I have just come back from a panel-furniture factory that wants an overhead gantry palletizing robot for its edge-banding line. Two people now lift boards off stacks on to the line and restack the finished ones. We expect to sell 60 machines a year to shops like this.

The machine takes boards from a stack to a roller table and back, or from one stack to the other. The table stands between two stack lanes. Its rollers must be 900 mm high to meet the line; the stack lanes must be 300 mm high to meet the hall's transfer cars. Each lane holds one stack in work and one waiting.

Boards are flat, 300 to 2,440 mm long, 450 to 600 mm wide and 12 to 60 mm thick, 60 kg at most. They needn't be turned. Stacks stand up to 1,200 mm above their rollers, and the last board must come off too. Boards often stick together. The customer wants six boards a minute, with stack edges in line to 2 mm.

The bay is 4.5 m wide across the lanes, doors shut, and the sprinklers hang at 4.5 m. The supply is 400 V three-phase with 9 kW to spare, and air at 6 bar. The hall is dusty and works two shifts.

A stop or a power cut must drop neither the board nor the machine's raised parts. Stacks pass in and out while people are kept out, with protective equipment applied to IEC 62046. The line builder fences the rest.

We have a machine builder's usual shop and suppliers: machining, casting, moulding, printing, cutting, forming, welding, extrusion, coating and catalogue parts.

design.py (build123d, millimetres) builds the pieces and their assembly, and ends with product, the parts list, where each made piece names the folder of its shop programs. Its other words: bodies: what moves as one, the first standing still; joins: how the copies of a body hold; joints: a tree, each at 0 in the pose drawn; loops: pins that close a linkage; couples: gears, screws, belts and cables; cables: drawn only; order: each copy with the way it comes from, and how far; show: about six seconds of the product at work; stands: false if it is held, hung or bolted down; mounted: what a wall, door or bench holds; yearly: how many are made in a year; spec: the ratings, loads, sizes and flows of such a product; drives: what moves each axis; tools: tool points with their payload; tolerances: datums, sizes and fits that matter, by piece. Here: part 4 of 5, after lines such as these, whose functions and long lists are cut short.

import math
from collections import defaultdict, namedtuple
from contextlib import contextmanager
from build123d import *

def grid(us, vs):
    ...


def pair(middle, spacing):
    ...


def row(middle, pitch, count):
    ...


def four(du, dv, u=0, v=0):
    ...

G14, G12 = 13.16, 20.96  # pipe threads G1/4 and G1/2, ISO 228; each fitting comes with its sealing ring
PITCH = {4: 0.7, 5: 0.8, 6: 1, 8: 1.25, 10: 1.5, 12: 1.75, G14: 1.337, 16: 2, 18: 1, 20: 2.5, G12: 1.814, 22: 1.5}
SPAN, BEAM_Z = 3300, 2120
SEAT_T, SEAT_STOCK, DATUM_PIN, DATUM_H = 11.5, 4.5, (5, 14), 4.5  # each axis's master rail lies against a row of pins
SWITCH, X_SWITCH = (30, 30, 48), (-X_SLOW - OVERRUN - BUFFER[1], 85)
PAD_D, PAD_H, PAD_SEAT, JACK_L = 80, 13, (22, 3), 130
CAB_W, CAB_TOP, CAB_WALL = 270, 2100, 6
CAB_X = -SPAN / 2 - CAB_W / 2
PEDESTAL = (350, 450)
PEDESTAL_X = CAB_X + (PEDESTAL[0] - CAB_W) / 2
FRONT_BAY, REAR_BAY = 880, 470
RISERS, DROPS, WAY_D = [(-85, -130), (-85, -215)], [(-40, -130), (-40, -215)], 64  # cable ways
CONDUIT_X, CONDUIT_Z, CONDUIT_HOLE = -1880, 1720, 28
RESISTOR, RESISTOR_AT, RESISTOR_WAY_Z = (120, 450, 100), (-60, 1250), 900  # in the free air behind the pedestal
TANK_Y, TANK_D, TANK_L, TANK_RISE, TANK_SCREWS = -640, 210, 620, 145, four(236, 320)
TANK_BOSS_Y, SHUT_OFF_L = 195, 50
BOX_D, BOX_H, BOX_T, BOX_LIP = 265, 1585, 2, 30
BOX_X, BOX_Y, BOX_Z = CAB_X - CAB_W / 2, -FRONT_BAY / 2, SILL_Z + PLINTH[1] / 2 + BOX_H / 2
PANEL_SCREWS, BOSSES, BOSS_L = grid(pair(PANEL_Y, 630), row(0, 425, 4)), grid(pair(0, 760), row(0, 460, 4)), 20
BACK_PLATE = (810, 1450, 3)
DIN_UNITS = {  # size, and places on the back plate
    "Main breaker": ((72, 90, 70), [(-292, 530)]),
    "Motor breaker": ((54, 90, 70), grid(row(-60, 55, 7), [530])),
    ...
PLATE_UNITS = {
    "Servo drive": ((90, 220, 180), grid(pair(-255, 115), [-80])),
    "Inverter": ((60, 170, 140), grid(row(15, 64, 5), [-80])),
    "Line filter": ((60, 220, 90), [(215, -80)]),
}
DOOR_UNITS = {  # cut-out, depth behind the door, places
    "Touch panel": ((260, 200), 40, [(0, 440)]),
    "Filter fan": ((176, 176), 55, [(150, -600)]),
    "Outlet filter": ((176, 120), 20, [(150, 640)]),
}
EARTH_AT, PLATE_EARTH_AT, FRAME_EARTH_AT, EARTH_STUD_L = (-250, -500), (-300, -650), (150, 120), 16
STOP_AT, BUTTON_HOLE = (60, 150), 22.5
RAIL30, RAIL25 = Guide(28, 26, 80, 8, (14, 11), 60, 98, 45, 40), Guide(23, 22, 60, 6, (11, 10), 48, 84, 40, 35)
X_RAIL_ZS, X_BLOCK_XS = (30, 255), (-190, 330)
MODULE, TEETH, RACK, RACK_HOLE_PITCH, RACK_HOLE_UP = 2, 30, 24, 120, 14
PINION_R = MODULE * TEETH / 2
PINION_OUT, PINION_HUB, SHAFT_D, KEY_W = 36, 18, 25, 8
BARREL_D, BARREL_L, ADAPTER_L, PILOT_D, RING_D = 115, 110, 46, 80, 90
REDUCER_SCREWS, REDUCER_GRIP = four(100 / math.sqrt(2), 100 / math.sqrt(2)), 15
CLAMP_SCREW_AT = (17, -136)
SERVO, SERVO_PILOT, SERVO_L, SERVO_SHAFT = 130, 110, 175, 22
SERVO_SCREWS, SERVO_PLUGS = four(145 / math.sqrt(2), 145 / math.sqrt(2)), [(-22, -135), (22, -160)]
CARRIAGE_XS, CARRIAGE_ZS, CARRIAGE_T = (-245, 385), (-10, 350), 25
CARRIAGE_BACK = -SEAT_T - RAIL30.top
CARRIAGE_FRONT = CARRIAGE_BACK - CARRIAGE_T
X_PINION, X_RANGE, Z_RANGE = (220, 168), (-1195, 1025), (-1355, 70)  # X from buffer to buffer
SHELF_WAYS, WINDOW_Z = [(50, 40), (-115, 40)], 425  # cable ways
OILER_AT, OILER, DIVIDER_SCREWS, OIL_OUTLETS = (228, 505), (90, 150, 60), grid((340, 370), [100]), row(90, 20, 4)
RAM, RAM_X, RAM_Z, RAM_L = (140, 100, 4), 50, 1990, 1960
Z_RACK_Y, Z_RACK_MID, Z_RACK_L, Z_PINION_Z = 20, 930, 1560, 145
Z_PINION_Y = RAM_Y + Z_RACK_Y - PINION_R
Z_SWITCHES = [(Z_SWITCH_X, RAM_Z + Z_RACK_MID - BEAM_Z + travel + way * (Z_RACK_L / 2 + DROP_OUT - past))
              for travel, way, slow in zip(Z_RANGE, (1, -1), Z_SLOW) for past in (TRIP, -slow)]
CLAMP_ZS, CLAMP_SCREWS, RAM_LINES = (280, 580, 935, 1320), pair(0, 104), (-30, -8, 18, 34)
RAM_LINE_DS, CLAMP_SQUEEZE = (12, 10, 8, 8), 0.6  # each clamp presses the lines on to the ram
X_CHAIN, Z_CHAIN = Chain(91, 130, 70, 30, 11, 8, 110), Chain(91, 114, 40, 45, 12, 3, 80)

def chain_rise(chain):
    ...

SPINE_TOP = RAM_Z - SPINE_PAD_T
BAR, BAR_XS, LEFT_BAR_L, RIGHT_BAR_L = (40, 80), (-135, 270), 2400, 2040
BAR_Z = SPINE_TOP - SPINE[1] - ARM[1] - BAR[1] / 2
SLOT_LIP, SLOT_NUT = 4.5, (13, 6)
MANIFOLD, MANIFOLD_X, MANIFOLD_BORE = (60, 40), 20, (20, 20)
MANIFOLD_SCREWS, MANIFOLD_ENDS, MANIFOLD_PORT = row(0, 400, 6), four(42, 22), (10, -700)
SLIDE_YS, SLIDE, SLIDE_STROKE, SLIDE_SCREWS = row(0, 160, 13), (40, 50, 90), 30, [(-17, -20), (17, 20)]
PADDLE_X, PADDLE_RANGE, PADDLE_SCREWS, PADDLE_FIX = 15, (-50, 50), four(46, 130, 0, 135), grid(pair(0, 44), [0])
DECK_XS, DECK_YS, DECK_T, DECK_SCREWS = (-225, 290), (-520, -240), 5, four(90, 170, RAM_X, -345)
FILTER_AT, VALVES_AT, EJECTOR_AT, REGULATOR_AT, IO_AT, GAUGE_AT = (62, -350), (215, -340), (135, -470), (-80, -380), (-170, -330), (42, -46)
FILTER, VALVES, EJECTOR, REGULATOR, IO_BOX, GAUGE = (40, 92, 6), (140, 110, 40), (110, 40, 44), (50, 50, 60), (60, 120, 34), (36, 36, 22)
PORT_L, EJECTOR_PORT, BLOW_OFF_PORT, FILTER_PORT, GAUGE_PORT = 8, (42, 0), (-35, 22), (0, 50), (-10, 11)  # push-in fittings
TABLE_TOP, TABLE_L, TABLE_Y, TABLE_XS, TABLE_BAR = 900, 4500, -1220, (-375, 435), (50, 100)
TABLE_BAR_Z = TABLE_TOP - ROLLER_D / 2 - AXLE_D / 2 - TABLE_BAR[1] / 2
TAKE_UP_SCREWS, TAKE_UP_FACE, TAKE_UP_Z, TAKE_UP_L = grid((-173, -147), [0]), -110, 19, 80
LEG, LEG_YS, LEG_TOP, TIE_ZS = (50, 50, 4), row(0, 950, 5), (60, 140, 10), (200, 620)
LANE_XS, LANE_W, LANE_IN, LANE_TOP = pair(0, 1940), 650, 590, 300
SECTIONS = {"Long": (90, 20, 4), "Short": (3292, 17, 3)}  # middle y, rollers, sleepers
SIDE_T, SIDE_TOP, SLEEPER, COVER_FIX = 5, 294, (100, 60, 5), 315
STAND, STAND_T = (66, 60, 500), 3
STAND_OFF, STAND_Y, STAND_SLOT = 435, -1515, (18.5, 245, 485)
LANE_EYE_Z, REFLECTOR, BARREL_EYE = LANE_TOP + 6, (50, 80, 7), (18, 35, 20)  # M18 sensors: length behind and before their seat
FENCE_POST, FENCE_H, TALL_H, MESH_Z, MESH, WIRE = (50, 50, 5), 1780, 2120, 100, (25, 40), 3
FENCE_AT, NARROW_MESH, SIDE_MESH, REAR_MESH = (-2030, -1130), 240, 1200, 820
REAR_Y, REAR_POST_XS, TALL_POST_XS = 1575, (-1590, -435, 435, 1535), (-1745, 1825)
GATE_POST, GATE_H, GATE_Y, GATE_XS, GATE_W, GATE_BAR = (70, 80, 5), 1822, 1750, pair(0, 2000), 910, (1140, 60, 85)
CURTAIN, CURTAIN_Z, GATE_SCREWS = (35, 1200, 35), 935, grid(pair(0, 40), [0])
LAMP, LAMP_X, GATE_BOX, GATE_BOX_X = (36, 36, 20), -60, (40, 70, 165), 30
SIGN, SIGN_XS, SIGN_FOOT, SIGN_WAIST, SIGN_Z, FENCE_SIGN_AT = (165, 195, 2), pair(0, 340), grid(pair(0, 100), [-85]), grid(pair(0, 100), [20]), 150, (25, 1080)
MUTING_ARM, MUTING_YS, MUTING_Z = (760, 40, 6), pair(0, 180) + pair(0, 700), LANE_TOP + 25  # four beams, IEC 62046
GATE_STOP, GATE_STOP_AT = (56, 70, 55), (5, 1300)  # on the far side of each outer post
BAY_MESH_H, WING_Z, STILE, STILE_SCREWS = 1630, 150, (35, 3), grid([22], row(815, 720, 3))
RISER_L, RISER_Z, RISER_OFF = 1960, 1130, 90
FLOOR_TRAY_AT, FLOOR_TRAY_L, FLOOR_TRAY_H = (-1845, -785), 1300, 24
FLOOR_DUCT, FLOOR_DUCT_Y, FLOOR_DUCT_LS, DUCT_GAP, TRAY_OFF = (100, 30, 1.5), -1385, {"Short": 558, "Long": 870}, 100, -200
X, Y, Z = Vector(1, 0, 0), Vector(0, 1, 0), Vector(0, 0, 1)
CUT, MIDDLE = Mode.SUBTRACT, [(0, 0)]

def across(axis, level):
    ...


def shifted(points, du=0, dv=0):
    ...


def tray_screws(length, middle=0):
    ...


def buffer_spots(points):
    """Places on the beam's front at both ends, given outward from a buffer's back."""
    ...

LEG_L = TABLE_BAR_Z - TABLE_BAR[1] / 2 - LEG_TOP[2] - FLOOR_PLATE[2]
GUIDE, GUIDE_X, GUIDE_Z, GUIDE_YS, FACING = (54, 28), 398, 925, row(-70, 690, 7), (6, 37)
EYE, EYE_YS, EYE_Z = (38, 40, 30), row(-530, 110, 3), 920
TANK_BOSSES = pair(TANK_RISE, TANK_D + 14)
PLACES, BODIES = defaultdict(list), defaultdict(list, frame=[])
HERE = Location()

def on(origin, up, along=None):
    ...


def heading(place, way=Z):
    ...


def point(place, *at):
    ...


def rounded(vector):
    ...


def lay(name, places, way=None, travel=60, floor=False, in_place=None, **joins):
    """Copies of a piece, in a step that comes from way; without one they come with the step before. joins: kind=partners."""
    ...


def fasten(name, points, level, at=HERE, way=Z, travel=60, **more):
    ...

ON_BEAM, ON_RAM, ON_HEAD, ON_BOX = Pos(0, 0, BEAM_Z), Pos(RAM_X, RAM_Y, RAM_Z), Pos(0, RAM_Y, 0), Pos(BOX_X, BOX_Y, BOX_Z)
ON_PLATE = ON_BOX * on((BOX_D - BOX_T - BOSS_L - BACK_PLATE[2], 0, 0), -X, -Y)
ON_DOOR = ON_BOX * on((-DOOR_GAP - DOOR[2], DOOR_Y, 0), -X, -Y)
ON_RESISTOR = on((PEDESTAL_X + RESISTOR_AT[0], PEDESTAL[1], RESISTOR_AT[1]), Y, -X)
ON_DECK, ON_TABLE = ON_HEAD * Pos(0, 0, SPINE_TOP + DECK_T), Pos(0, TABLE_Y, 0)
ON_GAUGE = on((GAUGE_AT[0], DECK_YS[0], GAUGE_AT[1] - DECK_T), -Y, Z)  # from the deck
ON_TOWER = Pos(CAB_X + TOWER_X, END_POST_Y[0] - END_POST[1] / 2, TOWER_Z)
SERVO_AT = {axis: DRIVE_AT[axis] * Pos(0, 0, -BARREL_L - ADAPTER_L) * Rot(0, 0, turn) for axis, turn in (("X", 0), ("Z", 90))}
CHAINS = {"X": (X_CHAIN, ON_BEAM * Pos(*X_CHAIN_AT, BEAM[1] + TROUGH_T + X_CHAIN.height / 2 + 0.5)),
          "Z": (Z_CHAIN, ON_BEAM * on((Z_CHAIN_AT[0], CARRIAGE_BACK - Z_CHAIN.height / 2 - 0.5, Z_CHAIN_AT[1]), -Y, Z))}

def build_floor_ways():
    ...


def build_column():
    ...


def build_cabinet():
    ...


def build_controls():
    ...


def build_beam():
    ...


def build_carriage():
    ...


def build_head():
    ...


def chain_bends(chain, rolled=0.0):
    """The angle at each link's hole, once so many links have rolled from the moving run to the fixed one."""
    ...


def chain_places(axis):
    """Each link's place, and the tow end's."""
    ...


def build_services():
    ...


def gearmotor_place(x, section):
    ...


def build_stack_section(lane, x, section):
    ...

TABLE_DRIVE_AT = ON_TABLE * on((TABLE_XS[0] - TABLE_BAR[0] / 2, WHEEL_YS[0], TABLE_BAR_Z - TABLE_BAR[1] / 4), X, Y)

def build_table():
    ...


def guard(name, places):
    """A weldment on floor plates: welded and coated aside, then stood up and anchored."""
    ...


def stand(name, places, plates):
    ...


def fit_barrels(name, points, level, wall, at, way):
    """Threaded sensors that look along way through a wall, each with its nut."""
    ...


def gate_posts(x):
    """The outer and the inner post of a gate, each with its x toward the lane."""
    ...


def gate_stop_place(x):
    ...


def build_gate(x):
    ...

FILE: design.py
def build_guards():
    """The guards at the robot. The rest of the enclosure belongs to the line that it feeds."""
    half = FENCE_POST[0] / 2
    for x, turn in grid(LANE_XS, (180, 0)):
        at = Pos(x, STAND_Y) * Rot(0, 0, turn) * Pos(STAND_OFF, 0)
        with guard(f"sensor stand {len(PLACES['Sensor stand']) + 1}", [at]) as plates:
            post = stand("Sensor stand", [at], plates)
        if turn:
            fit_barrels("Lane photocell", [(0, LANE_EYE_Z)], STAND_T - STAND[0] / 2, STAND_T, at, -X)
        else:
            lay("Reflector", at * on((-STAND[0] / 2, 0, LANE_EYE_Z + 20), -X, Y), heading(at, -X), 30, glue=post)
    corner = Pos(*FENCE_AT)
    side = [corner, corner * Pos(0, -SIDE_MESH - 2 * half)]
    with guard("side fence", side) as plates:
        posts = stand("Fence post", side, plates)
        lay("Side mesh", corner * Pos(0, -SIDE_MESH / 2 - half, MESH_Z) * Rot(0, 0, -90), -X, weld=posts)
        mesh = lay("Narrow mesh", corner * Pos(NARROW_MESH / 2 + half, 0, MESH_Z), -Y, weld=posts[:1])
        lay("Fence stile", corner * Pos(half + NARROW_MESH + 15, 0, MESH_Z), X, weld=mesh)
    low, tall = ([Pos(x, REAR_Y) for x in xs] for xs in (REAR_POST_XS, TALL_POST_XS))
    with guard("rear post", low[:1]) as plates:
        stand("Fence post", low[:1], plates)
    with guard("rear fence", low[1:3]) as plates:
        posts = stand("Fence post", low[1:3], plates)
        lay("Rear mesh", Pos(0, REAR_Y, MESH_Z), Y, weld=posts)
        lay("Fence rail", Pos(-REAR_MESH / 2, REAR_Y + WIRE + 10, 1265), Y, weld=posts)
    signs = [Pos(FENCE_SIGN_AT[0], REAR_Y, FENCE_SIGN_AT[1]) * Rot(0, 0, turn) * on((0, WIRE, 0), Y, -X) for turn in (0, 180)]
    lay("Sign plate", signs[0], heading(signs[0]))
    fasten("Cap screw M6x16", SIGN_WAIST, SIGN[2], signs[0])
    fasten("Sign spacer", SIGN_WAIST, 0, signs[0], -Z)  # the plates stand back to back, with the mesh between them
    lay("Sign plate", signs[1], heading(signs[1]))
    fasten("Nut M6", SIGN_WAIST, SIGN[2], signs[1])
    with guard("left wing", tall[:1]) as plates:
        mast = stand("Tall post", tall[:1], plates)
        lay("Tall post cap", tall[0] * Pos(0, 0, TALL_H), Z, weld=mast)
        mesh = lay("Bay mesh", tall[0] * Pos(0, -REAR_BAY / 2 - half, WING_Z) * Rot(0, 0, -90), -X, 300, weld=mast)
        stile = tall[0] * Pos(WIRE, -REAR_BAY - half, WING_Z)
        lay("Wing stile", stile, X, weld=mesh)
    fasten("Button screw M6x12", STILE_SCREWS, STILE[1], stile, Y)
    with guard("right wing", [low[3], tall[1]]) as plates:
        post, mast = stand("Fence post", low[3:], plates[:1]), stand("Tall post", tall[1:], plates[1:])
        lay("Tall post cap", tall[1] * Pos(0, 0, TALL_H), Z, weld=mast)
        lay("Narrow mesh", low[3] * Pos(NARROW_MESH / 2 + half, 0, MESH_Z), Y, weld=post + mast)
    lay("Overhead cable tray", Pos(sum(TALL_POST_XS) / 2, REAR_Y, TALL_H + 8), Z)
    fasten("Button screw M6x12", grid(TALL_POST_XS, [REAR_Y]), TALL_H + 12)
    for at, way in ((low[1], Z), (low[3], -Z)):
        riser = at * on((-way.Z * RISER_OFF, -half, RISER_Z), -Y, -way)
        lay("Riser cable tray", riser, -Y)
        fasten("Cap screw M5x10", grid(tray_screws(RISER_L), [RISER_OFF]), 4, riser)
    for x in GATE_XS:
        build_gate(x)


build_floor_ways()
build_column()
build_cabinet()
build_beam()
build_carriage()
build_head()
build_controls()
build_services()
build_table()
for lane, lane_x in zip(("left", "right"), LANE_XS):
    for lane_section in SECTIONS:
        build_stack_section(lane, lane_x, lane_section)
build_guards()



def chain_setting(axis, travel):
    chain = CHAINS[axis][0]

    def reach(rolled):
        x = z = angle = 0
        for bend in chain_bends(chain, rolled)[:-1]:
            angle += math.radians(bend)
            x, z = x + chain.pitch * math.cos(angle), z + chain.pitch * math.sin(angle)
        return x - math.sqrt(chain.pitch ** 2 - (z - chain_rise(chain)) ** 2)

    rolled = 0
    for _ in range(12):
        rolled += (travel + reach(0) - reach(rolled)) / (2 * chain.pitch)
    return {f"{axis} link {k}": round(a - b, 3) for k, (a, b) in enumerate(zip(chain_bends(chain, rolled)[:-1], chain_bends(chain)), 1)}


def traverse(axis, start, end, speed):
    step = CHAINS[axis][0].pitch
    marks = [k * step for k in range(math.floor(min(start, end) / step) + 1, math.ceil(max(start, end) / step))]
    marks = [start, *(marks if end > start else marks[::-1]), end]
    return [{"move": {axis: b, **chain_setting(axis, b)}, "seconds": round(abs(b - a) / speed, 3), "steady": True} for a, b in zip(marks, marks[1:])]


PICK_X, PICK_Z, PLACE_X, PLACE_Z, CROSS_Z = -1001, -1274, 0, -728, -364

SHOW = [
    {"move": {"paddle": PADDLE_RANGE[1], "left station": 125, "left buffer": 125, "right station": 125, "right buffer": 125}, "seconds": 0.5, "steady": True},
    *traverse("X", 0, PICK_X, 1400), *traverse("Z", 0, PICK_Z, 1200),
    {"move": {"cup 1": SLIDE_STROKE, "cup 2": SLIDE_STROKE / 2}, "seconds": 0.2}, {"move": {"cup 1": 0, "cup 2": 0}, "seconds": 0.2},
    *traverse("Z", PICK_Z, CROSS_Z, 1200), *traverse("X", PICK_X, PLACE_X, 1400), *traverse("Z", CROSS_Z, PLACE_Z, 900),
    {"move": {"table": -170}, "seconds": 0.5, "steady": True},
    *traverse("Z", PLACE_Z, 0, 1200), *traverse("X", PLACE_X, 910, 1400),
]


# Cables and hoses

def run(on_body, corners, radius=40):
    """Points of a straight run with rounded corners."""
    corners = [Vector(c) for c in corners]
    through = []
    for k, (a, b) in enumerate(zip(corners, corners[1:])):
        way, back = (b - a).normalized(), min(radius, (b - a).length / ((k > 0) + (k < len(corners) - 2) or 1))
        ends = [a + way * back * (k > 0), b - way * back * (k < len(corners) - 2)]
        through += [[on_body, rounded(end), rounded(way)] for end in ends[:1 + ((ends[1] - ends[0]).length > 2)]]
    return through


def curve(on_body, at, *points):
    """Points of a free loop, each with its direction."""
    return [[on_body, rounded(point(at, *spot)), rounded(heading(at, Vector(way).normalized()))] for spot, way in points]


def in_chain(axis, lane):
    chain = CHAINS[axis][0]
    return [[f"{axis} link {k}", rounded(point(at, chain.pitch / 2, lane, 0)), rounded(heading(at, X))] for k, at in enumerate(chain_places(axis)[0], 1)]


def cable(d, colour, *stretches):
    return {"d": d, "finish": f"{colour} rubber", "through": [spot for stretch in stretches for spot in stretch]}


def terminal(name, k=0, side=1, du=0):
    """A terminal on the upper or lower shoulder of a unit on the back plate."""
    (_, h, deep), places = {**DIN_UNITS, **PLATE_UNITS}[name]
    u, v = places[k]
    return point(ON_PLATE, u + du, v + side * 0.375 * h, deep - 18) if name in DIN_UNITS else point(ON_PLATE, u + du, v + side * (h / 2 - 6), deep)


def at_x(spot, x):
    return Vector(x, spot.Y, spot.Z)


LOOM_X = BOX_X + 40  # the plane in front of the switchgear in which wires cross


def jumper(a, b, d=5, colour="black"):
    return cable(d, colour, run("frame", [a, at_x(a, LOOM_X), at_x(b, LOOM_X), b], 20))


def up_from_box(start, riser, dy, top):
    """Corners from a terminal up through the lintel."""
    x, y = CAB_X + RISERS[riser][0], RISERS[riser][1] + dy
    return [start, at_x(start, x), (x, start.Y, start.Z + 70), (x, y, 1800), (x, y, top)]


def down_from_box(start, drop, dy, floor):
    """Corners from a terminal down through the plinth."""
    x, y = CAB_X + DROPS[drop][0], DROPS[drop][1] + dy
    return [start, at_x(start, LOOM_X), (LOOM_X, start.Y, start.Z - 70), (x, y, 360), (x, y, floor)]


def along_beam(corners, lane):
    """From the cabinet's roof along the tray and through the X chain."""
    last, (chain, start) = Vector(corners[-1]), CHAINS["X"]
    entry = point(start, -chain.end, lane, 0)
    return run("frame", [*corners, (last.X, entry.Y, entry.Z), entry]) + in_chain("X", lane)


def off_shelf(lane, way, du):
    """Corners from the X chain's end down through the chain plate's shelf, and the last one's x and y."""
    leave = point(chain_places("X")[1], X_CHAIN.end, lane, 0)
    x, y = SHELF_WAYS[way][0] + du, SHELF_WAYS[way][1]
    return [leave, leave - X * 90, (x, y, leave.Z + 10)], x, y


TRAY_Z = CHAINS["X"][1].position.Z


def servo_cable(axis, plug, lane):
    k, (d, colour) = "XZ".index(axis), ((11, "orange"), (7, "green"))[plug]
    (u, v), (_, high, _) = PLATE_UNITS["Servo drive"][1][k], PLATE_UNITS["Servo drive"][0]
    start = point(ON_PLATE, u + 20 * plug - 10, v + high / 2, 165)
    x, y = CAB_X + RISERS[0][0] + 14 * plug - 7, RISERS[0][1] + 14 * k - 7
    rising = [start, start + Z * 200, (x, y, 1700), (x, y, TRAY_Z)]
    corners, x, y = off_shelf(lane, 0, (1 - 2 * k) * (18 - 12 * plug))
    mouth = point(SERVO_AT[axis], SERVO / 2 + 17, SERVO_PLUGS[plug][0], SERVO_PLUGS[plug][1] + 55)
    z, side = BEAM_Z + CARRIAGE_ZS[1] + 18, RAM_X + (1 - 2 * k) * (105 - 14 * plug)
    corners += [(x, y, z), (side, -20, z), (side, CARRIAGE_FRONT + 10, z)]
    swing = [(-150, -135, z - 25), (-1, -0.5, -0.6)] if k else [(mouth.X - 15, -170, z - 30), (0.4, -1, -0.9)]
    return cable(d, colour, along_beam(rising, lane), run("carriage", corners), curve("carriage", HERE, swing, (mouth, heading(SERVO_AT[axis], -Z))))


def head_line(colour, rising, k, *loop):
    """Through both chains and down the ram's front to the head."""
    lane, z_lane, x_ram, d = 12 * k + 6, 30 - 20 * k, RAM_LINES[k], RAM_LINE_DS[k]
    corners, x, y = off_shelf(lane, 1, -0.6 * z_lane)
    entry, leave = point(CHAINS["Z"][1], -Z_CHAIN.end, z_lane, 0), point(chain_places("Z")[1], Z_CHAIN.end, z_lane, 0)
    corners += [(entry.X, y, BEAM_Z + WINDOW_Z), (entry.X, entry.Y, BEAM_Z + WINDOW_Z), entry]
    front = ON_RAM * Pos(x_ram, -(RAM[1] + d - CLAMP_SQUEEZE) / 2)
    return cable(d, colour, along_beam(rising, lane), run("carriage", corners), in_chain("Z", z_lane), curve("ram", HERE, (leave, -Z)),
                 curve("ram", front, ((-75, -45, CLAMP_ZS[-1] + 50 + 12 * k), (1, 0.3, -0.4)), *[((0, 0, z), -Z) for z in (CLAMP_ZS[-1] + 12, *CLAMP_ZS[-2::-1], 190)]),
                 curve("ram", ON_DECK, *loop))


def lubricator_cable(lane):
    corners, x, y = off_shelf(lane, 0, 0)
    plug = point(ON_BEAM, OILER_AT[0] - OILER[0] / 2, CARRIAGE_BACK + 30, OILER_AT[1] + 35)
    corners[-1:] = [(x, y + 16, corners[-1][2]), (x, y + 16, plug.Z), plug - X * 50, plug]
    return cable(4, "grey", along_beam(up_from_box(terminal("PLC", du=90), 0, 20, TRAY_Z), lane), run("carriage", corners))


def z_switch_cables(lane):
    corners, x, y = off_shelf(lane, 0, 0)
    switches, z = [point(ON_BEAM, u + 10, CARRIAGE_FRONT - 15, v) for u, v in sorted(Z_SWITCHES, reverse=True)], BEAM_Z + CARRIAGE_ZS[1] + 20
    top = switches[0]
    corners[-1:] = [(x, y - 16, corners[-1][2]), (x, y - 16, z), (top.X, -20, z), (top.X, top.Y, z), top + Z * 15]
    return [cable(4, "grey", along_beam(up_from_box(terminal("Safety controller", du=-35), 0, -20, TRAY_Z), lane), run("carriage", corners, 20)),
            *[cable(4, "grey", run("carriage", [upper - Z * 15, lower + Z * 15])) for upper, lower in zip(switches, switches[1:])]]


def oil_line(k, *corners):
    """From an outlet of the divider to a guide block, or to a nozzle beside a pinion."""
    outlet = point(ON_BEAM, DIVIDER_SCREWS[0][0] + OIL_OUTLETS[k], CARRIAGE_FRONT - 32, DIVIDER_SCREWS[0][1])
    corners = [point(ON_BEAM, *corner) for corner in corners]
    return cable(4, "black", run("carriage", [outlet, outlet - Y * 15, (outlet.X, outlet.Y - 15, corners[0].Z), *corners], 15))


def by_floor_duct(low, lane, x):
    """Corners from under the plinth along the floor tray, then through the ducts as far as x. Lanes count from the ways' middle."""
    tray_x, (_, y, z) = FLOOR_TRAY_AT[0] + lane + math.copysign(6, lane), low[-1]
    return [*low[:-1], (*low[-1][:2], 150), (tray_x, y - 30, 50), (tray_x, y - 80, z), (tray_x, FLOOR_DUCT_Y + lane, z), (x, FLOOR_DUCT_Y + lane, z)]


def gearmotor_cable(inverter, lane, x, tray_z, way, *corners):
    """Up between two ducts into a conveyor's tray, and along it."""
    floor = by_floor_duct(down_from_box(terminal("Inverter", inverter, -1), 1, 8 * inverter - 16, 7), lane, x)
    y, z = FLOOR_DUCT_Y + lane, tray_z + 7
    return cable(6, "black", run("frame", floor + [(x, y, z + 28), (x, y + way * 50, z + 28), (x, y + way * 130, z), (x, corners[0][1], z), *corners], 25))


def lane_motor_cable(inverter, lane, lane_x, section):
    box, x = point(gearmotor_place(lane_x, section), -160, 22, -140), lane_x + TRAY_OFF + (15 if section == "Long" else -15)
    return gearmotor_cable(inverter, lane, x, SLEEPER[1], 1, (x, box.Y, box.Z), box)


def table_motor_cable(inverter, lane):
    box, x, z = point(TABLE_DRIVE_AT, 160, 22, -140), TRAY_OFF - 15, TIE_ZS[1]
    return gearmotor_cable(inverter, lane, x, TIE_ZS[0] + LEG[1] / 2, -1, (x, box.Y, z), (box.X - 60, box.Y, z), box - X * 60, box)


def guard_cable(du, *corners):
    """Over the cabinet's roof and along the overhead tray."""
    rising = up_from_box(terminal("Safety controller", du=du), 1, -18, CAB_TOP + 30)
    y, z = rising[-1][1], TALL_H + 22
    return cable(5, "grey", run("frame", rising + [(BOX_X - 15, y, CAB_TOP + 30), (BOX_X - 15, REAR_Y + 15, z), (corners[0][0], REAR_Y + 15, z),
                                                  (corners[0][0], REAR_Y + 15, z + 60), (*corners[0][:2], z + 60), *corners], 20))


def floor_cable(du, lane, x, *corners):
    return cable(4, "grey", run("frame", by_floor_duct(down_from_box(terminal("Terminal strip", 0, -1, du), 0, -18, 6), lane, x) + list(corners), 20))


def lane_photocell_cable(du, lane, lane_x):
    x, z = lane_x - STAND_OFF - DUCT_GAP / 2, FLOOR_DUCT[1] / 2
    back = lane_x - STAND_OFF + STAND[0] / 2 - STAND_T - BARREL_EYE[1]
    return floor_cable(du, lane, x - 60, (x, FLOOR_DUCT_Y + lane, z), (x, STAND_Y, z), (x, STAND_Y, LANE_EYE_Z), (back, STAND_Y, LANE_EYE_Z))


def table_photocell_cable(k):
    """Up the middle trestle, and along the side bar."""
    lane, x, y, eye = -6 - 5 * k, TRAY_OFF + 30, TABLE_Y + LEG_YS[2] - LEG[0] / 2 - 3 - 5 * k, TABLE_Y + EYE_YS[k]
    leg, out, z = TABLE_XS[1], TABLE_XS[1] + 45, TIE_ZS[0] - 10
    return floor_cable(175 + 15 * k, lane, x, (x, FLOOR_DUCT_Y + lane, 50), (x, y, z), (leg, y, z), (leg, y, LEG_L - 50), (out, y, LEG_L), (out, y, TABLE_BAR_Z),
                       (out, eye, TABLE_BAR_Z), (out, eye, EYE_Z), (GUIDE_X + GUIDE[0] / 2 + EYE[2] - 1, eye, EYE_Z))


def gate_leads(x):
    """From a gate's muting sensors, stop button, lamp and beacon to its junction box."""
    (outer, inner), y, web = gate_posts(x), GATE_Y + GATE_POST[1] / 2 + 15, -GATE_POST[0] / 2
    back = web - MUTING_ARM[2] - BARREL_EYE[1]
    starts = [[point(outer, *spot) for spot in ((back, v, MUTING_Z), (back - 15, v, MUTING_Z), (back - 15, v, MUTING_Z + 30), (web - 3, v, MUTING_Z + 30),
                                                (web - 3, 5 * k - 8, MUTING_Z + 30), (web - 3, 5 * k - 8, GATE_H - 60))] for k, v in enumerate(sorted(MUTING_YS))]
    stop = point(gate_stop_place(x), 18, GATE_STOP[1] / 2, 15)
    starts = [corners + [Vector(corners[-1].X, y, GATE_H - 15)] for corners in starts] + [[stop]]
    starts += [[Vector(u, GATE_Y + 9, GATE_H + 40 + 8 * k)] for k, u in enumerate((x + LAMP_X, inner.position.X), len(starts))]
    return [cable(4, "grey", run("frame", corners + [(corners[-1].X, y, z), (x + GATE_BOX_X, y, z), (x + GATE_BOX_X, GATE_Y + GATE_BOX[0] / 2, z)], 15))
            for k, corners in enumerate(starts) for z in [GATE_H + 40 + 8 * k]]


def deck_top(at, size, du=0, dv=0):
    return at[0] + du, at[1] + dv, size[2]


def head_lead(d, colour, *points):
    return cable(d, colour, curve("ram", ON_DECK, *points))


def arch(d, colour, a, b, rise):
    """A loop from the top of one unit on the deck to the top of another."""
    a, b = Vector(a), Vector(b)
    crown = Vector((a.X + b.X) / 2, (a.Y + b.Y) / 2, rise)
    return head_lead(d, colour, (a, Z), (crown, (b.X - a.X, b.Y - a.Y, 0)), (b, -Z))


def door_cable(d, start, at, deep, hang=400, colour="black"):
    """Across the hinge side in a hanging loop."""
    end, edge = point(ON_DOOR, *at, -deep), BOX_Y + FRONT_BAY / 2 - 70
    return cable(d, colour, run("frame", [start, at_x(start, LOOM_X), (LOOM_X, edge, end.Z - hang), (LOOM_X, edge, end.Z - hang + 50)], 20),
                 run("door", [(end.X + 22, edge - 30, end.Z), end + X * 22, end], 20))


def resistor_cable(d, colour, start, dx):
    """Through the pedestal to the underside of the braking resistor."""
    x, z, end = PEDESTAL_X + dx, RESISTOR_WAY_Z, point(ON_RESISTOR, -40 - dx, -RESISTOR[1] / 2, 45)
    return cable(d, colour, run("frame", [start, at_x(start, LOOM_X), (LOOM_X, -45, z), (x, -45, z), (x, end.Y, z), end - Z * 40, end], 25))


TANK_PORTS = [Vector(CAB_X, y, CAB_TOP + TANK_RISE) for y in pair(TANK_Y, TANK_L + 40)]
SLIDE_PORTS = [Vector(BAR_XS[1] - (BAR[0] + SLIDE[0]) / 2, y, BAR_Z + SLIDE[2] - 25 - SPINE_TOP - DECK_T) for y in SLIDE_YS]
NIPPLE = Vector(BAR_XS[0] + MANIFOLD_X + MANIFOLD[0] / 2 + 30, MANIFOLD_PORT[1], BAR_Z - (BAR[1] + MANIFOLD[1]) / 2 - SPINE_TOP - DECK_T)
VALVE_TOPS = [Vector(x, VALVES_AT[1], VALVES[2] + 50) for x in row(VALVES_AT[0], 22, 6)]
MAINS = down_from_box(terminal("Terminal strip", 0, -1, -255), 0, 8, 9)
FRAME_EARTH_LEAD, FRAME_EARTH = terminal("Terminal strip", 0, -1, -195), point(ON_BOX, *FRAME_EARTH_AT, BOX_T + BOSS_L - BOX_H / 2 + 6.9)
SWITCHES = [point(ON_BEAM, x, -12, z) for x, z in sorted(buffer_spots([X_SWITCH]))]
SWITCH_LEAD = up_from_box(terminal("Safety controller", du=35), 1, -9, CAB_TOP + 60)
OIL_FEED = point(ON_BEAM, OILER_AT[0] + OILER[0] / 2, CARRIAGE_BACK + 30, OILER_AT[1] - 55)
OIL_INLET = point(ON_BEAM, DIVIDER_SCREWS[0][0] + 15, CARRIAGE_FRONT - 14, DIVIDER_SCREWS[0][1] + 15)
OIL_Z = CARRIAGE_ZS[1] + 8
CONDUIT = Vector(CONDUIT_X, -50, CONDUIT_Z)
TOWER_LEAD = up_from_box(terminal("PLC", du=-90), 1, 18, CAB_TOP + 30)

AMPLIFIERS = [(name, k) for name in ("Servo drive", "Inverter") for k in range(len(PLATE_UNITS[name][1]))]

# 400 V three-phase, 32 A: mains cable, terminals, isolator, main breaker, line filter. The isolator's handle holds the door shut while it is on.
#   Earth: from the terminals to a stud on the door, a stud on the back plate and a bolt in the frame; each motor cable has an earth core.
#   From the filter: control breaker, phase monitor and 24 V supply; and through both contactors in series the seven motor breakers.
#   Breakers 1 and 2: servo amplifiers (12 A, 30 A peak) for X (5 A) and Z (7.5 A), which share their DC link and the braking resistor (400 W mean);
#   orange power and green encoder cables run in the X chain.
#   Breakers 3 to 7: one inverter (2.4 A) for each of the four stack sections and the table; cables in ducts and trays to the gearmotors (1.6 A at most).
# 24 V, 10 A, through the fuse module: PLC, safety controller, touch panel, fan, tower, lubricator, switches;
#   both brake relays in series feed the Z brake (1 A) by two cores of the Z power cable; orange and green lines in both chains reach the
#   head's IO module, which drives the valves and the blow-off and reads the vacuum switch and the board sensor.
# Stop: three buttons, light curtains and the line's own stop circuit (in the black conduit), two channels each, to the safety controller;
#   it has the servos brake to rest, drops each brake relay by an output of its own, and only when the brake has closed the torque and both contactors.
#   It reads relays and contactors back, and has the Z servo prove the brake at each start. The ejector's valve is bistable, so a board stays held.
#   It stops likewise for the resistor's thermostat, at an overtravel switch, and if an axis doesn't brake past its slow-down switch.
#   Muting: a curtain is bridged only while a stack covers its gate's four sensors in their order; these, lamp, beacon and button meet in the gate's box.
# Air, 6 bar: shut-off valve, receiver with safety valve and drain, blue hose in both chains, regulator; from there to the valve island,
#   and by a hose that is always under pressure to the ejector's own blow-off valve.
#   Valve 1: ejector, which draws on both rows of cups through the filter; an uncovered cup shuts its own check.
#   A 6 mm hose from the cups' side of the filter leads to the vacuum switch.
#   Valve 2: cup cylinders 3 to 13. Valves 3 and 4: cylinders 1 and 2, which peel the board. Valves 5 and 6: the paddle.
CABLES = [
    cable(14, "black", run("frame", MAINS + [(BOX_X - 400, MAINS[-1][1], 9)], 45)),
    jumper(terminal("Terminal strip", du=-255), terminal("Isolator switch", side=-1), 11),
    jumper(terminal("Isolator switch"), terminal("Main breaker"), 11),
    door_cable(5, terminal("Safety controller", side=-1), STOP_AT, 50),
    door_cable(5, terminal("PLC", side=-1, du=-60), DOOR_UNITS["Touch panel"][2][0], DOOR_UNITS["Touch panel"][1]),
    door_cable(4, terminal("Terminal strip", du=-195), shifted(DOOR_UNITS["Filter fan"][2], 0, DOOR_UNITS["Filter fan"][0][1] / 2 - 2)[0], 55, 200),
    door_cable(4, terminal("Terminal strip", du=-225), EARTH_AT, EARTH_STUD_L, 200, "yellow"),
    jumper(terminal("Terminal strip", 0, -1, -225), point(ON_PLATE, *PLATE_EARTH_AT, EARTH_STUD_L - BACK_PLATE[2]), 5, "yellow"),
    cable(5, "yellow", run("frame", [FRAME_EARTH_LEAD, at_x(FRAME_EARTH_LEAD, FRAME_EARTH.X), FRAME_EARTH + Z * 60, FRAME_EARTH], 20)),
    jumper(terminal("Main breaker", side=-1), terminal("Line filter"), 11),
    *[jumper(terminal("Line filter", side=-1), terminal(name), 11) for name in ("Contactor", "Control breaker")],
    *[jumper(terminal("Control breaker", side=-1), terminal(name), 7) for name in ("Phase monitor", "Power supply")],
    jumper(terminal("Contactor", 0, -1), terminal("Contactor", 1), 11),
    *[jumper(terminal("Contactor", 1, -1), terminal("Motor breaker", k), 9) for k in range(7)],
    *[jumper(terminal("Motor breaker", n, -1), terminal(name, k), 9) for n, (name, k) in enumerate(AMPLIFIERS)],
    jumper(terminal("Servo drive", 0, -1), terminal("Servo drive", 1, -1, -20), 7),
    resistor_cable(8, "black", terminal("Servo drive", 1, -1), -5),
    resistor_cable(5, "grey", terminal("Safety controller", side=-1, du=-30), 5),
    jumper(terminal("Power supply", side=-1), terminal("Fuse module"), 6, "blue"),
    *[jumper(terminal("Fuse module", side=-1), terminal(name, side=-1), 4, "blue") for name in ("PLC", "Safety controller", "Brake relay", "Terminal strip")],
    *[jumper(terminal("Safety controller"), terminal(name, k, du=15), 4, "yellow") for name in ("Contactor", "Servo drive") for k in range(2)],
    *[jumper(terminal("Safety controller", du=22 + 15 * k), terminal("Brake relay", k), 4, "yellow") for k in range(2)],
    jumper(terminal("Brake relay"), terminal("Brake relay", 1, -1), 4, "blue"),
    *[jumper(terminal("PLC", side=-1, du=60), terminal(name, k, du=-15), 5, "green") for name, k in AMPLIFIERS],
    *[jumper(terminal("PLC", side=-1, du=90), end, 5, "grey") for end in (terminal("Terminal strip", du=150), terminal("Phase monitor", side=-1))],
    jumper(terminal("Brake relay", 1), terminal("Servo drive", 1, du=30), 4, "blue"),
    *[servo_cable(axis, plug, 24 * k + 12 * plug - 42) for k, axis in enumerate("XZ") for plug in range(2)],
    cable(12, "blue", curve("frame", Pos(TANK_PORTS[0] - Y * SHUT_OFF_L), ((0, 0, 0), -Y), ((40, -35, 30), (1, 0, 0.8)), ((125, 25, 105), (1, 0.8, 0.9)))),
    head_line("blue", [TANK_PORTS[1], TANK_PORTS[1] + Y * 120, (CAB_X - 60, -90, TRAY_Z)], 0,
              ((-10, -130, 130), (-0.5, -1, -0.4)), ((REGULATOR_AT[0], REGULATOR_AT[1] + REGULATOR[1] / 2, 35), -Y)),
    *[head_line(colour, up_from_box(terminal("PLC", du=30 * k - 75), 1, 9 * k - 18, TRAY_Z), k,
                ((-10, -150, 140), (-1, -0.8, -0.1)), (deck_top(IO_AT, IO_BOX, 22, 60 - 20 * k), -Z)) for k, colour in enumerate(("green", "orange", "orange"), 1)],
    cable(5, "grey", run("frame", TOWER_LEAD + [(BOX_X + 2, -300, CAB_TOP + 30), point(ON_TOWER, -26, 60, 65), point(ON_TOWER, -20, -1, 41)], 20)),
    cable(4, "grey", run("frame", SWITCH_LEAD + [at_x(SWITCHES[0], CAB_X), SWITCHES[0] - X * 15], 20)),
    *[cable(4, "grey", run("frame", [a + X * 15, b - X * 15])) for a, b in zip(SWITCHES, SWITCHES[1:])],
    lubricator_cable(51),
    *z_switch_cables(-52),
    cable(8, "grey", run("frame", [terminal("Safety controller"), at_x(terminal("Safety controller"), CONDUIT_X), CONDUIT - Y * 40, CONDUIT], 20)),
    cable(25, "black", run("frame", [CONDUIT, CONDUIT + Y * 70]), curve("frame", Pos(-SPAN / 2, PEDESTAL[1]), ((40, -20, CONDUIT_Z), Y), ((40, 10, CONDUIT_Z), Y), ((50, 290, 1560), -Z), ((50, 290, 660), -Z),
                             ((105, 390, 300), (0.2, 0.4, -1)), ((150, 620, 13), Y), ((290, 1000, 13), Y), ((290, 1500, 13), Y))),
    cable(6, "black", run("carriage", [OIL_FEED, at_x(OIL_FEED, OIL_INLET.X), (OIL_INLET.X, OIL_INLET.Y, OIL_FEED.Z - 50), OIL_INLET], 25)),
    oil_line(0, (300, -70, OIL_Z), (-64, -70, OIL_Z), (-64, Z_PINION_Y + 10, OIL_Z), (-45, Z_PINION_Y + 10, Z_PINION_Z + PINION_R + 4)),
    oil_line(1, (330, -60, OIL_Z), (150, -60, OIL_Z), (150, -45, OIL_Z), (150, -45, X_PINION[1]), (X_PINION[0] - PINION_R - 6, -SEAT_T - RACK / 2, X_PINION[1])),
    *[oil_line(k, (X_BLOCK_XS[1] + 110, CARRIAGE_BACK + 9, z), (X_BLOCK_XS[1] + RAIL30.block_l / 2, CARRIAGE_BACK + 9, z)) for k, z in enumerate(X_RAIL_ZS, 2)],
    *[lane_motor_cable(k, lane, *conveyor) for k, (lane, conveyor) in enumerate(zip((6, 14, 33, 41), grid(LANE_XS, SECTIONS)))],
    table_motor_cable(4, 23),
    *[guard_cable(15, *[tuple(point(at, u, 0, z) + Y * v) for u, v, z in ((50, -70, GATE_H - 50), (50, 0, GATE_H - 50), (-10, 0, GATE_H - 50), (-10, 0, CURTAIN_Z + CURTAIN[1] / 2))])
      for x in GATE_XS for at in gate_posts(x)],
    *[guard_cable(-15, (x + GATE_BOX_X, GATE_Y + 70, GATE_H + 120), (x + GATE_BOX_X, GATE_Y + GATE_BOX[0] / 2, GATE_H + 120)) for x in GATE_XS],
    *[lead for x in GATE_XS for lead in gate_leads(x)],
    *[lane_photocell_cable(100 + 15 * k, 5 * k - 26, x) for k, x in enumerate(LANE_XS)],
    *[table_photocell_cable(k) for k in range(len(EYE_YS))],
    head_lead(10, "black", ((REGULATOR_AT[0] + 25, REGULATOR_AT[1], 40), X), ((50, -425, 75), X), ((VALVES_AT[0] - VALVES[0] / 2, VALVES_AT[1] - 35, 25), X)),
    arch(8, "green", VALVE_TOPS[0] - Y * 35, Vector(deck_top(EJECTOR_AT, EJECTOR, *EJECTOR_PORT)) + Z * PORT_L, 135),
    head_lead(8, "blue", ((REGULATOR_AT[0] + 25, REGULATOR_AT[1] - 15, 16), X), ((60, -412, 18), X),
              ((EJECTOR_AT[0] + BLOW_OFF_PORT[0], EJECTOR_AT[1] + EJECTOR[1] / 2 + PORT_L, BLOW_OFF_PORT[1]), -Y)),  # regulator to blow-off
    head_lead(6, "black", ((FILTER_AT[0], FILTER_AT[1] - 40 - PORT_L, FILTER_PORT[1]), -Y), ((55, -490, FILTER_PORT[1]), -Y),
              (point(ON_GAUGE, GAUGE[0] / 2 + PORT_L, *GAUGE_PORT), -Z)),  # filter to vacuum switch
    head_lead(16, "black", ((EJECTOR_AT[0] - EJECTOR[0] / 2, EJECTOR_AT[1], 26), -X), ((-35, -415, 60), Y), ((FILTER_AT[0] - 40, FILTER_AT[1], 85), X)),
    head_lead(18, "black", ((FILTER_AT[0] - 28, FILTER_AT[1] + 28, 60), (-1, 1, 0)), ((-137, -320, 140), (-0.7, -1, 0)), ((-165, -490, 55), (0, -1, -0.8)),
              ((-148, -575, -45), (0, -0.5, -1)), ((-203, -615, -98), (-1, -0.3, 0)), ((-254, -640, -42), (0, -0.2, 1)), ((-199, -660, 15), (1, -0.2, 0)),
              ((-130, -680, -55), (0.5, -0.1, -1)), ((-60, -695, -150), (1, 0, -0.9)), ((-8, -700, -218), -Z), (NIPPLE, -X)),
    head_lead(20, "black", ((FILTER_AT[0], FILTER_AT[1] + 40, 40), Y), ((-60, -200, 10), (-1, 0, -0.8)), ((-95, -300, -200), -Y), ((-95, -800, -200), -Y),
              ((-45, -900, -140), (1, -0.4, 0.7)), ((84, -900, -81), (1, 0, 0.4)), ((218, -900, -43), X), ((298, -850, -65), (0, 1, -0.1)),
              ((250, -790, -70), (-1, 0.2, -0.7)), (SLIDE_PORTS[1] + Y * 13, -Z)),
    arch(6, "green", VALVE_TOPS[1] + Y * 35, SLIDE_PORTS[5] - Y * 13, 130),
    *[head_lead(6, "green", (top - Y * 35, Z), ((top.X, -470, 135), -Y), ((port.X, -620, 20), (0, -1, -1)), (port - Y * 13, -Z)) for top, port in zip(VALVE_TOPS[2:4], SLIDE_PORTS)],
    *[head_lead(6, "black", (a + Y * dy, Z), *([((a + b) / 2 + Y * dy + Z * 55, Y)]), (b + Y * dy, -Z))
      for k, (a, b) in enumerate(zip(SLIDE_PORTS, SLIDE_PORTS[1:])) for dy in (13, -13)[:1 + (k > 1)]],
    *[head_lead(6, "black", (top - Y * 35, Z), ((top.X + 20, -470, 125), -Y), ((340, -1060, z + 20), -Y), ((315, -1115, z + 5), -X), ((BAR_XS[1] + PADDLE_X, -RIGHT_BAR_L / 2 - 58, z), Y))
      for top, z in zip(VALVE_TOPS[4:], (BAR_Z + 62 - SPINE_TOP - DECK_T, BAR_Z + 180 - SPINE_TOP - DECK_T))],
    head_lead(4, "grey", (deck_top(IO_AT, IO_BOX, 22, -40), Z), ((-90, -480, 40), X), (deck_top(EJECTOR_AT, EJECTOR, -42), -Z)),
    head_lead(5, "grey", (deck_top(IO_AT, IO_BOX, -22, 40), Z), ((40, -255, 60), X), ((VALVES_AT[0] - VALVES[0] / 2, VALVES_AT[1] + 40, 25), X)),
    head_lead(4, "grey", (deck_top(IO_AT, IO_BOX, -22, -40), Z), ((-150, -480, 50), (0.4, -1, -0.3)), ((GAUGE_AT[0] - 18, -535, 5), (0.5, 0, -1)), (point(ON_GAUGE, GAUGE[0] / 2, 8, 12), -Z)),
    head_lead(4, "grey", (deck_top(IO_AT, IO_BOX, -22, 0), Z), ((-220, -330, 62), -X), ((-248, -330, 34), -Z), ((-240, -310, -150), -Z),
              ((-190, -430, -230), -Y), ((-153, -862, NIPPLE.Z - 10), -Y)),  # round the deck's edge and under the cross arm to the board sensor
]


def made(name, material, finish):
    return {name: {"folder": name.lower().replace(" ", "_").replace("-", "_"), "material": material, "finish": finish}}


def bought(name, order_as, finish=None, grams=None, material=None, **more):
    words = {"bought": order_as, "finish": finish, "grams": grams, "material": material, **more}
    return {name: {word: value for word, value in words.items() if value}}


def threads(d, axis, a, b, at=MIDDLE, male=False):
    ends = lambda uv: [rounded(across(axis, level).from_local_coords(uv)) for level in (a, b)]
    return [{"male": male, "d": d, "pitch": PITCH[d], "from": ends(uv)[0], "to": ends(uv)[1]} for uv in at]


STEEL = "mild steel S235"
SHEET = "steel DC01"
GALVANISED = "galvanised steel DX51D"
ALUMINIUM = "aluminium 6061-T6"
EXTRUDED = "aluminium 6063-T6"
GREY = "#a9aba3 paint"
LIGHT = "#c9cbc8 paint"
DARK = "#6b6c6a paint"
BLACK = "black paint"
YELLOW = "#e0bd12 paint"
PLATED = "zinc steel"
X_GUIDE = "profile rail guide size 30, ball type, with double wipers and oil reservoir"
Z_GUIDE = "profile rail guide size 25, ball type, with double wipers and oil reservoir"
X_RACK_SET = "rack and pinion set, module 2, 30 teeth, 2840 long, hardened and ground"
Z_RACK_SET = "rack and pinion set, module 2, 30 teeth, 1560 long, hardened and ground"
X_REDUCER = "planetary reducer size 120, 5:1, taper roller output bearings"
Z_REDUCER = "planetary reducer size 120, 10:1, taper roller output bearings"
X_SERVO = "AC servo motor 400 V 2 kW 6.4 N m 3000 rpm with absolute encoder"
Z_SERVO = "AC servo motor 400 V 3 kW 9.5 N m 3000 rpm, 4500 at most, with absolute encoder and brake 20 N m"
X_CARRIER = "energy chain 130 x 70, pitch 91, R175, with strain relief combs"
Z_CARRIER = "energy chain 114 x 40, pitch 91, R120, with strain relief combs"
TOWER = "LED signal tower 24 V 5 W, five colours, on a pole"
CUP_SLIDE = "pneumatic cylinder bore 20 stroke 30, single-acting, hollow rod, with vacuum check valve"
GUIDED = "guided pneumatic cylinder bore 20 stroke 100"
TABLE_DRIVE = "AC motor with worm gear, 400 V 0.37 kW 20:1, 40 N m"
STACK_DRIVE = "AC motor with worm gear, 400 V 0.55 kW 30:1, 70 N m"
STOP = "emergency stop button 22 mm, two channels"
ISOLATOR = "isolator switch 400 V 32 A, three poles, with shaft and door interlock handle"
HINGE = "weld-on lift-off hinge 80"
LOCK = "quarter-turn cam lock with key-locking wing knob"
TABLE_ROLLER = "conveyor roller 60 x 740, sleeved, with drive band, on ball bearings 6002 and a cross-drilled axle 15"
STACK_ROLLER = "conveyor roller 76 for a gap of 590, with welded sprocket 08B of 11 teeth, on ball bearings 6204 and a tapped axle 20"
IDLER = "idler sprocket 08B, 15 teeth, on a ball bearing 6203 and a tapped stud"

PIECES = {
    **made("Column base", STEEL, GREY),
    **made("Post foot", STEEL, GREY),
    **made("Column head", STEEL, GREY),
    **made("Saddle", STEEL, GREY),
    **made("Beam pad", STEEL, GREY),
    **made("Beam lug", STEEL, GREY),
    **made("Flare cheek", STEEL, GREY),
    **made("Flare face", STEEL, GREY),
    **made("Flare cap", STEEL, GREY),
    **made("Post cap", STEEL, GREY),
    **made("Pedestal half", STEEL, GREY),
    **made("Pedestal floor", STEEL, GREY),
    **made("Motor plate", STEEL, GREY),
    **made("Beam cap", STEEL, GREY),
    **made("Sill cap", STEEL, GREY),
    **made("Foot block", STEEL, GREY),
    **made("Box shell", SHEET, GREY),
    **made("Box roof", SHEET, GREY),
    **made("Box floor", SHEET, GREY),
    **made("Box lip", SHEET, GREY),
    **made("Box rim", SHEET, GREY),
    **made("Inner panel", SHEET, GREY),
    **made("Door", SHEET, GREY),
    **made("Back plate", GALVANISED, PLATED),
    **made("Buffer base", STEEL, PLATED),
    **made("Buffer upright", STEEL, PLATED),
    **made("Buffer gusset", STEEL, PLATED),
    **made("Chain trough", STEEL, DARK),
    **made("Chain plate", STEEL, DARK),
    **made("Tube cap", STEEL, GREY),
    **made("Ram foot", STEEL, GREY),
    **made("Spine pad", STEEL, GREY),
    **made("Chain hanger", STEEL, PLATED),
    **made("Paddle", STEEL, PLATED),
    **made("Gate bar", STEEL, PLATED),
    **made("Valve deck", STEEL, DARK),
    **made("Bar end plate", ALUMINIUM, "aluminium"),
    **made("Bar gasket", "rubber NBR", "black rubber"),
    **made("Leg top", STEEL, LIGHT),
    **made("Floor plate", STEEL, DARK),
    **made("Guide bracket", STEEL, PLATED),
    **made("Sensor stand", STEEL, "#7f8b8d paint"),
    **made("Long side", STEEL, LIGHT),
    **made("Short side", STEEL, LIGHT),
    **made("Lane end", STEEL, LIGHT),
    **made("Long cover", GALVANISED, PLATED),
    **made("Short cover", GALVANISED, PLATED),
    **made("Tall post cap", STEEL, BLACK),
    **made("Gate post cap", STEEL, YELLOW),
    **made("Column tube", STEEL, GREY),
    **made("Front post", STEEL, GREY),
    **made("Rear post", STEEL, GREY),
    **made("Front lintel", STEEL, GREY),
    **made("Rear lintel", STEEL, GREY),
    **made("Front plinth", STEEL, GREY),
    **made("Rear plinth", STEEL, GREY),
    **made("Front sill", STEEL, GREY),
    **made("Rear sill", STEEL, GREY),
    **made("Beam tube", STEEL, GREY),
    **made("Ram tube", STEEL, GREY),
    **made("Spine", STEEL, GREY),
    **made("Cross arm", STEEL, GREY),
    **made("Table leg", STEEL, LIGHT),
    **made("Table tie", STEEL, LIGHT),
    **made("Sleeper", STEEL, LIGHT),
    **made("Fence post", STEEL, BLACK),
    **made("Tall post", STEEL, BLACK),
    **made("Fence stile", STEEL, BLACK),
    **made("Fence rail", STEEL, BLACK),
    **made("Gate post", STEEL, YELLOW),
    **made("Stop block", STEEL, PLATED),
    **made("Stop lug", STEEL, PLATED),
    **made("Slide nut strip", STEEL, "steel"),
    **made("Axle nut strip", STEEL, "steel"),
    **made("Guide facing", "phenolic laminate", "#7a5545 plastic"),
    **made("Upper seat", STEEL, DARK),
    **made("Lower seat", STEEL, DARK),
    **made("Ram seat", STEEL, DARK),
    **made("Lower lug seat", STEEL, DARK),
    **made("Upper lug seat", STEEL, DARK),
    **made("Rack seat", STEEL, DARK),
    **made("Box boss", STEEL, GREY),
    **made("Left bar", EXTRUDED, "aluminium"),
    **made("Right bar", EXTRUDED, "aluminium"),
    **made("Drive side bar", EXTRUDED, "aluminium"),
    **made("Guide side bar", EXTRUDED, "aluminium"),
    **made("Guide rail", EXTRUDED, "aluminium"),
    **made("Vacuum manifold", EXTRUDED, "aluminium"),
    **made("Carriage plate", ALUMINIUM, DARK),
    **made("Drive bracket", ALUMINIUM, "aluminium"),
    **made("Drive flange", ALUMINIUM, DARK),
    **made("Cable clamp", "PA12", "black plastic"),
    **made("Levelling pad", STEEL, PLATED),
    **made("Wheel stud", STEEL, PLATED),
    **made("Drive pulley", STEEL, PLATED),
    **made("Paddle mount", STEEL, PLATED),
    **made("Long chain wall", STEEL, LIGHT),
    **made("Short chain wall", STEEL, LIGHT),
    **made("Long wear strip", "phenolic laminate", "#7a5545 plastic"),
    **made("Short wear strip", "phenolic laminate", "#7a5545 plastic"),
    **made("Tail slide", STEEL, PLATED),
    **made("Tail stud", STEEL, PLATED),
    **made("Take-up block", STEEL, PLATED),
    **made("Wing stile", STEEL, BLACK),
    **made("Muting arm", STEEL, BLACK),
    **made("Sign plate", GALVANISED, PLATED),
    **bought("Cap screw M4x10", "ISO4762 M4x10"),
    **bought("Cap screw M4x25", "ISO4762 M4x25"),
    **bought("Cap screw M5x8", "ISO4762 M5x8"),
    **bought("Cap screw M5x10", "ISO4762 M5x10"),
    **bought("Cap screw M5x16", "ISO4762 M5x16"),
    **bought("Cap screw M6x16", "ISO4762 M6x16"),
    **bought("Cap screw M6x20", "ISO4762 M6x20"),
    **bought("Cap screw M6x25", "ISO4762 M6x25"),
    **bought("Cap screw M6x35", "ISO4762 M6x35"),
    **bought("Cap screw M6x45", "ISO4762 M6x45"),
    **bought("Cap screw M6x50", "ISO4762 M6x50"),
    **bought("Cap screw M8x16", "ISO4762 M8x16"),
    **bought("Cap screw M8x20", "ISO4762 M8x20"),
    **bought("Cap screw M8x25", "ISO4762 M8x25"),
    **bought("Cap screw M8x30", "ISO4762 M8x30"),
    **bought("Cap screw M8x35", "ISO4762 M8x35"),
    **bought("Cap screw M8x50", "ISO4762 M8x50"),
    **bought("Cap screw M8x80", "ISO4762 M8x80"),
    **bought("Cap screw M10x45", "ISO4762 M10x45"),
    **bought("Hex bolt M8x14", "ISO4017 M8x14"),
    **bought("Hex bolt M8x16", "ISO4017 M8x16"),
    **bought("Hex bolt M8x20", "ISO4017 M8x20"),
    **bought("Hex bolt M8x40", "ISO4017 M8x40"),
    **bought("Hex bolt M10x20", "ISO4017 M10x20"),
    **bought("Hex bolt M10x25", "ISO4017 M10x25"),
    **bought("Hex bolt M10x30", "ISO4017 M10x30"),
    **bought("Hex bolt M16x40", "ISO4017 M16x40"),
    **bought("Set screw M5x8", "ISO4026 M5x8"),
    **bought("Set screw M8x80", "take-up screw DIN 913 M8 x 80", "blackened steel", 26, "steel C45", threads=threads(8, "Z", 0, -TAKE_UP_L, male=True)),
    **bought("Button screw M6x12", "ISO7380 M6x12"),
    **bought("Washer M16", "ISO7089 M16"),
    **bought("Dowel 12x30", "ISO2338 12x30"),
    **bought("Dowel 5x14", "ISO2338 5x14"),
    **bought("Clinch nut M6", "CLINCH M6"),
    **bought("Clinch nut M5", "CLINCH M5"),
    **bought("Nut M6", "ISO4032 M6"),
    **bought("Washer M4", "ISO7089 M4"),
    **bought("Washer M8", "ISO7089 M8"),
    **bought("Washer M10", "ISO7089 M10"),

    **bought("Jack lock nut", "thin lock nut DIN 439 M20", "blackened steel", 36, "steel C45", threads=threads(20, "Z", 0, 10)),
    **bought("Wide washer M8", "wide washer ISO 7093 size 8", "zinc steel", 6, "steel C45"),
    **bought("Sign spacer", "spacer 6.4 x 12 x 6", "zinc steel", 4, "steel C45"),
    **bought("Jack screw", "jack screw DIN 913 M20 x 130", "blackened steel", 290, "steel C45", threads=threads(20, "Z", 0, -JACK_L, male=True)),
    **bought("Slot nut M8", "T-slot nut M8, slot 8", "zinc steel", 10, "steel C45", threads=threads(8, "Z", 0, SLOT_NUT[1])),
    **bought("Levelling foot", "levelling foot M20, 110 across", "blackened steel", 1400, "steel C45", threads=threads(20, "Z", 40, 183, male=True)),
    **bought("Frame grommet", "open grommet 64 for 6 mm walls", "black rubber", 9, "rubber"),
    **bought("Roof cable gland", "split cable gland 64 with strain relief, for 2 mm walls", "black rubber", 55, "rubber"),
    **bought("Floor cable gland", "split cable gland 64 with strain relief, for 8 mm walls", "black rubber", 60, "rubber"),
    **bought("Frame anchor", "wedge anchor M16 x 150", "zinc steel", 165, "steel C45"),
    **bought("Post anchor", "wedge anchor M12 x 100", "zinc steel", 50, "steel C45"),
    **bought("Sleeper anchor", "wedge anchor M12 x 95", "zinc steel", 44, "steel C45"),
    **bought("Duct anchor", "wedge anchor M6 x 55", "zinc steel", 8, "steel C45"),
    **bought("Box conduit bush", "grommet 28 x 25 for 8 mm walls", "black rubber", 3, "rubber"),
    **bought("Pedestal conduit bush", "grommet 28 x 25 for 6 mm walls", "black rubber", 3, "rubber"),
    **bought("Low screw M5x8", "ultra-low head socket screw M5 x 8", "zinc steel", 2, "steel C45", threads=threads(5, "Z", 0, -8, male=True)),
    **bought("Door seal", "self-adhesive EPDM foam strip 8 x 6", "black rubber", 30, "foam"),
    **bought("Shut-off valve", "lockable hand slide valve G1/2, venting", "brass", 250, "brass C360", threads=threads(G12, "Z", 0, -12, male=True)),
    **bought("Safety valve", "safety valve G1/4, 8 bar", "brass", 90, "brass C360", threads=threads(G14, "Z", 0, -9, male=True)),
    **bought("Drain cock", "drain cock G1/4", "brass", 45, "brass C360", threads=threads(G14, "Z", 0, -9, male=True)),
    **bought("End buffer", "polyurethane buffer 80 x 80 x 45 with M12 stud", "black rubber", 380, "TPU", threads=threads(12, "Z", 0, -11, male=True)),
    **bought("Ram bumper", "polyurethane buffer 35 x 40 with M8 stud", "black rubber", 60, "TPU", threads=threads(8, "Z", 0, -10, male=True)),
    **bought("X rail", X_GUIDE, "steel", 13150, "bearing steel 100Cr6"),
    **bought("X guide block", X_GUIDE, "steel", 880, "bearing steel 100Cr6", threads=threads(RAIL30.screw, "Z", RAIL30.top, RAIL30.top - 12, four(RAIL30.holes, RAIL30.holes))),
    **bought("X rack", X_RACK_SET, "steel", 11550, "steel C45"),
    **bought("X pinion", X_RACK_SET, "blackened steel", 600, "case-hardening steel 16MnCr5", threads=threads(5, "X", 24, 15.8, [(0, (PINION_HUB + PINION_OUT) / 2)])),
    **bought("X reducer housing", X_REDUCER, "black paint", 3900, "steel C45", threads=threads(8, "Z", 0, -18, REDUCER_SCREWS)),
    **bought("X reducer adapter", X_REDUCER, "aluminium", 1500, "aluminium 6061-T6", threads=threads(8, "Z", -BARREL_L - ADAPTER_L, 16 - BARREL_L - ADAPTER_L, SERVO_SCREWS)),
    **bought("X reducer bearing", X_REDUCER, "steel", 230, "bearing steel 100Cr6"),
    **bought("X planet carrier", X_REDUCER, "steel", 1700, "steel C45"),
    **bought("X sun shaft", X_REDUCER, "steel", 550, "steel C45", threads=threads(6, "Y", -0.75, -17, [CLAMP_SCREW_AT])),
    **bought("X servo housing", X_SERVO, "black paint", 2700, "aluminium 6061-T6"),
    **bought("X servo stator", X_SERVO, "copper", 4000, "electrical steel M270-35A"),
    **bought("X servo rotor", X_SERVO, "steel", 3100, "steel C45"),
    **bought("X servo bearing", X_SERVO, "steel", 130, "bearing steel 100Cr6"),
    **bought("X encoder", X_SERVO, "grey plastic", 120, "PBT-GF30"),
    **bought("X encoder cover", X_SERVO, "black paint", 230, "aluminium 6061-T6"),
    **bought("X chain link", X_CARRIER, "black plastic", 170, "PA6-GF30"),
    **bought("X chain anchor", X_CARRIER, "black plastic", 170, "PA6-GF30"),
    **bought("X chain tow end", X_CARRIER, "black plastic", 170, "PA6-GF30"),
    **bought("Z rail", Z_GUIDE, "steel", 6200, "bearing steel 100Cr6"),
    **bought("Z guide block", Z_GUIDE, "steel", 510, "bearing steel 100Cr6", threads=threads(RAIL25.screw, "Z", RAIL25.top, RAIL25.top - 12, four(RAIL25.holes, RAIL25.holes))),
    **bought("Z rack", Z_RACK_SET, "blackened steel", 6300, "steel C45"),
    **bought("Z pinion", Z_RACK_SET, "blackened steel", 600, "case-hardening steel 16MnCr5", threads=threads(5, "X", 24, 15.8, [(0, (PINION_HUB + PINION_OUT) / 2)])),
    **bought("Z reducer housing", Z_REDUCER, "black paint", 3900, "steel C45", threads=threads(8, "Z", 0, -18, REDUCER_SCREWS)),
    **bought("Z reducer adapter", Z_REDUCER, "aluminium", 1500, "aluminium 6061-T6", threads=threads(8, "Z", -BARREL_L - ADAPTER_L, 16 - BARREL_L - ADAPTER_L, SERVO_SCREWS)),
    **bought("Z reducer bearing", Z_REDUCER, "steel", 230, "bearing steel 100Cr6"),
    **bought("Z planet carrier", Z_REDUCER, "steel", 1700, "steel C45"),
    **bought("Z sun shaft", Z_REDUCER, "steel", 550, "steel C45", threads=threads(6, "Y", -0.75, -17, [CLAMP_SCREW_AT])),
    **bought("Z servo housing", Z_SERVO, "black paint", 2700, "aluminium 6061-T6"),
    **bought("Z servo stator", Z_SERVO, "copper", 4000, "electrical steel M270-35A"),
    **bought("Z servo rotor", Z_SERVO, "steel", 3100, "steel C45"),
    **bought("Z servo bearing", Z_SERVO, "steel", 130, "bearing steel 100Cr6"),
    **bought("Z encoder", Z_SERVO, "grey plastic", 120, "PBT-GF30"),
    **bought("Z encoder cover", Z_SERVO, "black paint", 230, "aluminium 6061-T6"),
    **bought("Z chain link", Z_CARRIER, "black plastic", 95, "PA6-GF30"),
    **bought("Z chain anchor", Z_CARRIER, "black plastic", 95, "PA6-GF30"),
    **bought("Z chain tow end", Z_CARRIER, "black plastic", 95, "PA6-GF30"),
    **bought("Z servo brake", Z_SERVO, "blackened steel", 1900, "steel C45"),
    **bought("Suction cup", "bellows suction cup 60 mm, G1/4, with a flow check in its nipple", "#c9b59a plastic", 45, "rubber NBR", threads=threads(G14, "Z", 0, 8, male=True)),
    **bought("Hose nipple", "hose nipple G1/4", "brass", 30, "brass C360", threads=threads(G14, "Z", 0, -10, male=True)),
    **bought("Cup cylinder", CUP_SLIDE, "#2a2a2c paint", 420, "aluminium 6061-T6"),
    **bought("Cup rod", CUP_SLIDE, "steel", 90, "stainless steel 304", threads=threads(G14, "Z", -BAR[1] / 2 - MANIFOLD[1], 10 - BAR[1] / 2 - MANIFOLD[1])),
    **bought("Paddle cylinder", GUIDED, "aluminium", 1150, "aluminium 6061-T6"),
    **bought("Paddle rods", GUIDED, "chrome", 480, "steel C45", threads=threads(5, "Z", -90, -80, PADDLE_FIX)),
    **bought("Oil divider", "progressive oil divider, four outlets", "aluminium", 260, "aluminium 6061-T6"),
    **bought("Air receiver", "air receiver 18 l, 10 bar, with saddles", "#1f5fae paint", 11000, "mild steel S235", threads=threads(G12, "Y", -TANK_L / 2 - 20, -TANK_L / 2 - 6, [(0, TANK_RISE)])
             + [t for z, way in zip(TANK_BOSSES, (1, -1)) for t in threads(G14, "Z", z, z + 10 * way, [(0, TANK_BOSS_Y)])]),
    **bought("Vacuum filter", "vacuum filter G1/2", "white plastic", 450, "PC-ABS V0"),
